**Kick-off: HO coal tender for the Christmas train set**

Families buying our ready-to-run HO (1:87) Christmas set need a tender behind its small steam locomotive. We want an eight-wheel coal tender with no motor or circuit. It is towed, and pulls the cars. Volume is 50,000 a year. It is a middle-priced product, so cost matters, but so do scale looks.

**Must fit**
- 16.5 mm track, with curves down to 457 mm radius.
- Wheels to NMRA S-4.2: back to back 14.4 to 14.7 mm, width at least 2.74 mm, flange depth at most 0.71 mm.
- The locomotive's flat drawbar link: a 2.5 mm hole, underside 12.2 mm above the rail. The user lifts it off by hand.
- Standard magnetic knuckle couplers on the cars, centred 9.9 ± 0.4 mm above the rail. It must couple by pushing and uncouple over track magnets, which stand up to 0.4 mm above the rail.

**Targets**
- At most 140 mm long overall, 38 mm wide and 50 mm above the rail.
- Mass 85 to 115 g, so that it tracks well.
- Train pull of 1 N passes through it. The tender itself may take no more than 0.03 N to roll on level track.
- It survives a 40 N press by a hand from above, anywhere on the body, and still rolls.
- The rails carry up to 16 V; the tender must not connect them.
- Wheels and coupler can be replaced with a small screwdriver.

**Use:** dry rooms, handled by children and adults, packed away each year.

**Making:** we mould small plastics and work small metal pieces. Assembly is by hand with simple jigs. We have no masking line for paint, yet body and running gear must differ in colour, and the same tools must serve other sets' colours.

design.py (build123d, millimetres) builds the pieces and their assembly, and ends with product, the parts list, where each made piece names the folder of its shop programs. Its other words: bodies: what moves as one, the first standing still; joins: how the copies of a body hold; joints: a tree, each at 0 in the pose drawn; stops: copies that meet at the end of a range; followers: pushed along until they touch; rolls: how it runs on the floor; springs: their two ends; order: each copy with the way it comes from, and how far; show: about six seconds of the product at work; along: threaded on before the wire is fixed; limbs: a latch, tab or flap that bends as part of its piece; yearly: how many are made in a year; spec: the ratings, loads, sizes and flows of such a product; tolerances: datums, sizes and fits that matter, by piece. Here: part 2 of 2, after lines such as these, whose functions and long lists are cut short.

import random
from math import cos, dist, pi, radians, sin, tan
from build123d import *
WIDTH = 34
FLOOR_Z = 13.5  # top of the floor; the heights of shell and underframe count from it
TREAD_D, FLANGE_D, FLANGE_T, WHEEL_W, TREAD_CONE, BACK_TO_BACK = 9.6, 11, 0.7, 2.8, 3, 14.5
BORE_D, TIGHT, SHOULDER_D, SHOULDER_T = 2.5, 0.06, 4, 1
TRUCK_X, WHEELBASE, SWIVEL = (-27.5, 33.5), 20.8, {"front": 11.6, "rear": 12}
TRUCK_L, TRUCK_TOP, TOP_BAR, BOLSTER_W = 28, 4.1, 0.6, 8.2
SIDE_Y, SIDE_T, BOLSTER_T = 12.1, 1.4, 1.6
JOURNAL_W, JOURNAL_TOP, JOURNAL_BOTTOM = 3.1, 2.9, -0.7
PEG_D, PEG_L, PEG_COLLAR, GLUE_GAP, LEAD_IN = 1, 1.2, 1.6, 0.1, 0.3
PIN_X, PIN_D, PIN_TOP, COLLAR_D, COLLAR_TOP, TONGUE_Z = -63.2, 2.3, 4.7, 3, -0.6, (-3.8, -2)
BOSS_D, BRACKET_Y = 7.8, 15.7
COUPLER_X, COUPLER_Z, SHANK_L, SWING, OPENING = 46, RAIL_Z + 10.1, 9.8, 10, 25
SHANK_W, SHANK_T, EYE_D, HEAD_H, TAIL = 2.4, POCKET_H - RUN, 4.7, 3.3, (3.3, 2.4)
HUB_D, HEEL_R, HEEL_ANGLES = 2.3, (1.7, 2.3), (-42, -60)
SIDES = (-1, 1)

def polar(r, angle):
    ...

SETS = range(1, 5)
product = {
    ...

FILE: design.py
    "order": [
        {"put": ["Underframe-1"]},
        {"group": "coupler", "steps": [
            {"put": ["Coupler shank-1"]},
            {"put": ["Knuckle-1"], "from": [*polar(1, HEEL_ANGLES[0]), 0], "travel": 6},
            {"put": ["Trip pin-1"], "from": [0, 0, 1], "travel": 15},
            {"put": ["Knuckle spring-1"], "from": [0, -1, 0], "travel": 4}]},
        {"put": ["@coupler"], "from": [0, 0, -1], "travel": 10},
        {"put": ["Pocket cover-1"], "from": [0, 0, -1], "travel": 10},
        {"put": ["Cover screw-1"], "from": [0, 0, -1], "travel": 10},
        {"put": ["Weight-1"], "from": [0, 0, 1], "travel": 10},
        {"group": "body", "steps": [
            {"put": ["Shell-1"]},
            *[step for n in (1, 2) for step in (  # the posts are strung on their wire, which lines up their eyes
                {"group": f"railing {n}", "steps": [
                    {"put": [f"Handrail-{n}"]},
                    *[{"put": [f"Handrail post-{3 * n - k}"], "from": [-1, 0, 0], "travel": 32} for k in range(3)]]},
                {"put": [f"@railing {n}"], "from": [0, 0, 1], "travel": 10})],
            {"put": ["Coal load-1", "Lamp-1"], "from": [0, 0, 1], "travel": 12},
            {"put": ["Grab rail-1", "Grab rail-2"], "from": [-1, 0, 0], "travel": 10},
            {"put": ["Grab rail-3", "Grab rail-4", "Ladder-1", "Lamp lens-1"], "from": [1, 0, 0], "travel": 10}]},
        {"put": ["@body"], "from": [0, 0, 1], "travel": 15},
        {"put": ["Screw-3", "Screw-4"], "from": [0, 0, -1], "travel": 15},
        *[{"group": f"wheelset {n}", "steps": [
            {"put": [f"Axle-{n}"]},
            *[{"put": [f"Wheel-{k}"], "from": [0, side, 0], "travel": 8} for k, side in zip((n, n + 4), SIDES)]]} for n in SETS],
        *[step for n in (1, 2) for step in (
            {"group": f"truck {n}", "steps": [
                {"put": [f"Truck frame-{n}"]},
                *[{"put": [f"@wheelset {k}"], "from": [0, 0, -1], "travel": 10} for k in (2 * n - 1, 2 * n)]]},
            {"put": [f"@truck {n}"], "from": [0, 0, -1], "travel": 12},
            {"put": [f"Screw-{n}"], "from": [0, 0, -1], "travel": 15})],
    ],

    "show": [
        {"move": {"roll": -60}, "seconds": 2},
        {"move": {"front swivel": 8, "rear swivel": -8, "coupler swing": 8}, "seconds": 0.8},
        {"move": {"front swivel": 0, "rear swivel": 0, "coupler swing": 0}, "seconds": 0.8},
        {"move": {"roll": 0}, "seconds": 1.5},
        {"move": {"knuckle": OPENING}, "seconds": 0.6},
        {"move": {"knuckle": 0}, "seconds": 0.4},
    ],
    "tolerances": {  # the sizes that set gauge, end float, the press fits and the coupler's play
        "Axle": {"datums": [[SHOULDER_D / 2 - LEAD_IN, 0, BACK_TO_BACK / 2]],
                 "features": [{"at": [SHOULDER_D / 2 - LEAD_IN, 0, -BACK_TO_BACK / 2], "place": 0.07},
                              *[{"at": [0, 0, side * (BACK_TO_BACK + WHEEL_W) / 2], "d": BORE_D + TIGHT, "size": [-0.03, 0.04]} for side in SIDES]]},
        "Truck frame": {"datums": [[BOSS_D / 2, 0, TRUCK_TOP], [WHEELBASE / 2, SIDE_Y, JOURNAL_TOP]],
                        "features": [{"at": [WHEELBASE / 2, -SIDE_Y, JOURNAL_TOP], "place": 0.07}]},
        "Knuckle": {"datums": [[LEAD_IN - HUB_D / 2, 0, -SHANK_T / 2]],
                    "features": [{"at": [0, 0, 0], "size": [-0.04, 0.02]}, {"at": [LEAD_IN - HUB_D / 2, 0, SHANK_T / 2], "place": 0.1}]},
        "Coupler shank": {"datums": [[EYE_D, 0, -SHANK_T / 2], [SHANK_L, 0, LEAD_IN - HEAD_H / 2], [EYE_D, -SHANK_W / 2, 0]],
                          "features": [*[{"at": [SHANK_L, 0, side * (HEAD_H / 2 - LEAD_IN)], "size": [-0.03, 0.03]} for side in SIDES],
                                       {"at": [EYE_D, 0, SHANK_T / 2], "place": 0.1}]},
    },
    # A train set pulls 1 N, from the drawbar pin through to the knuckle.
    "spec": {"size": [None, WIDTH, None], "grams": 100,
             "loads": [{"on": "Knuckle-1", "newtons": 1, "way": [1, 0, 0]},
                       {"on": "Underframe-1", "newtons": 1, "way": [-1, 0, 0], "at": [PIN_X, 0, FLOOR_Z + PIN_TOP / 2]}]},
}
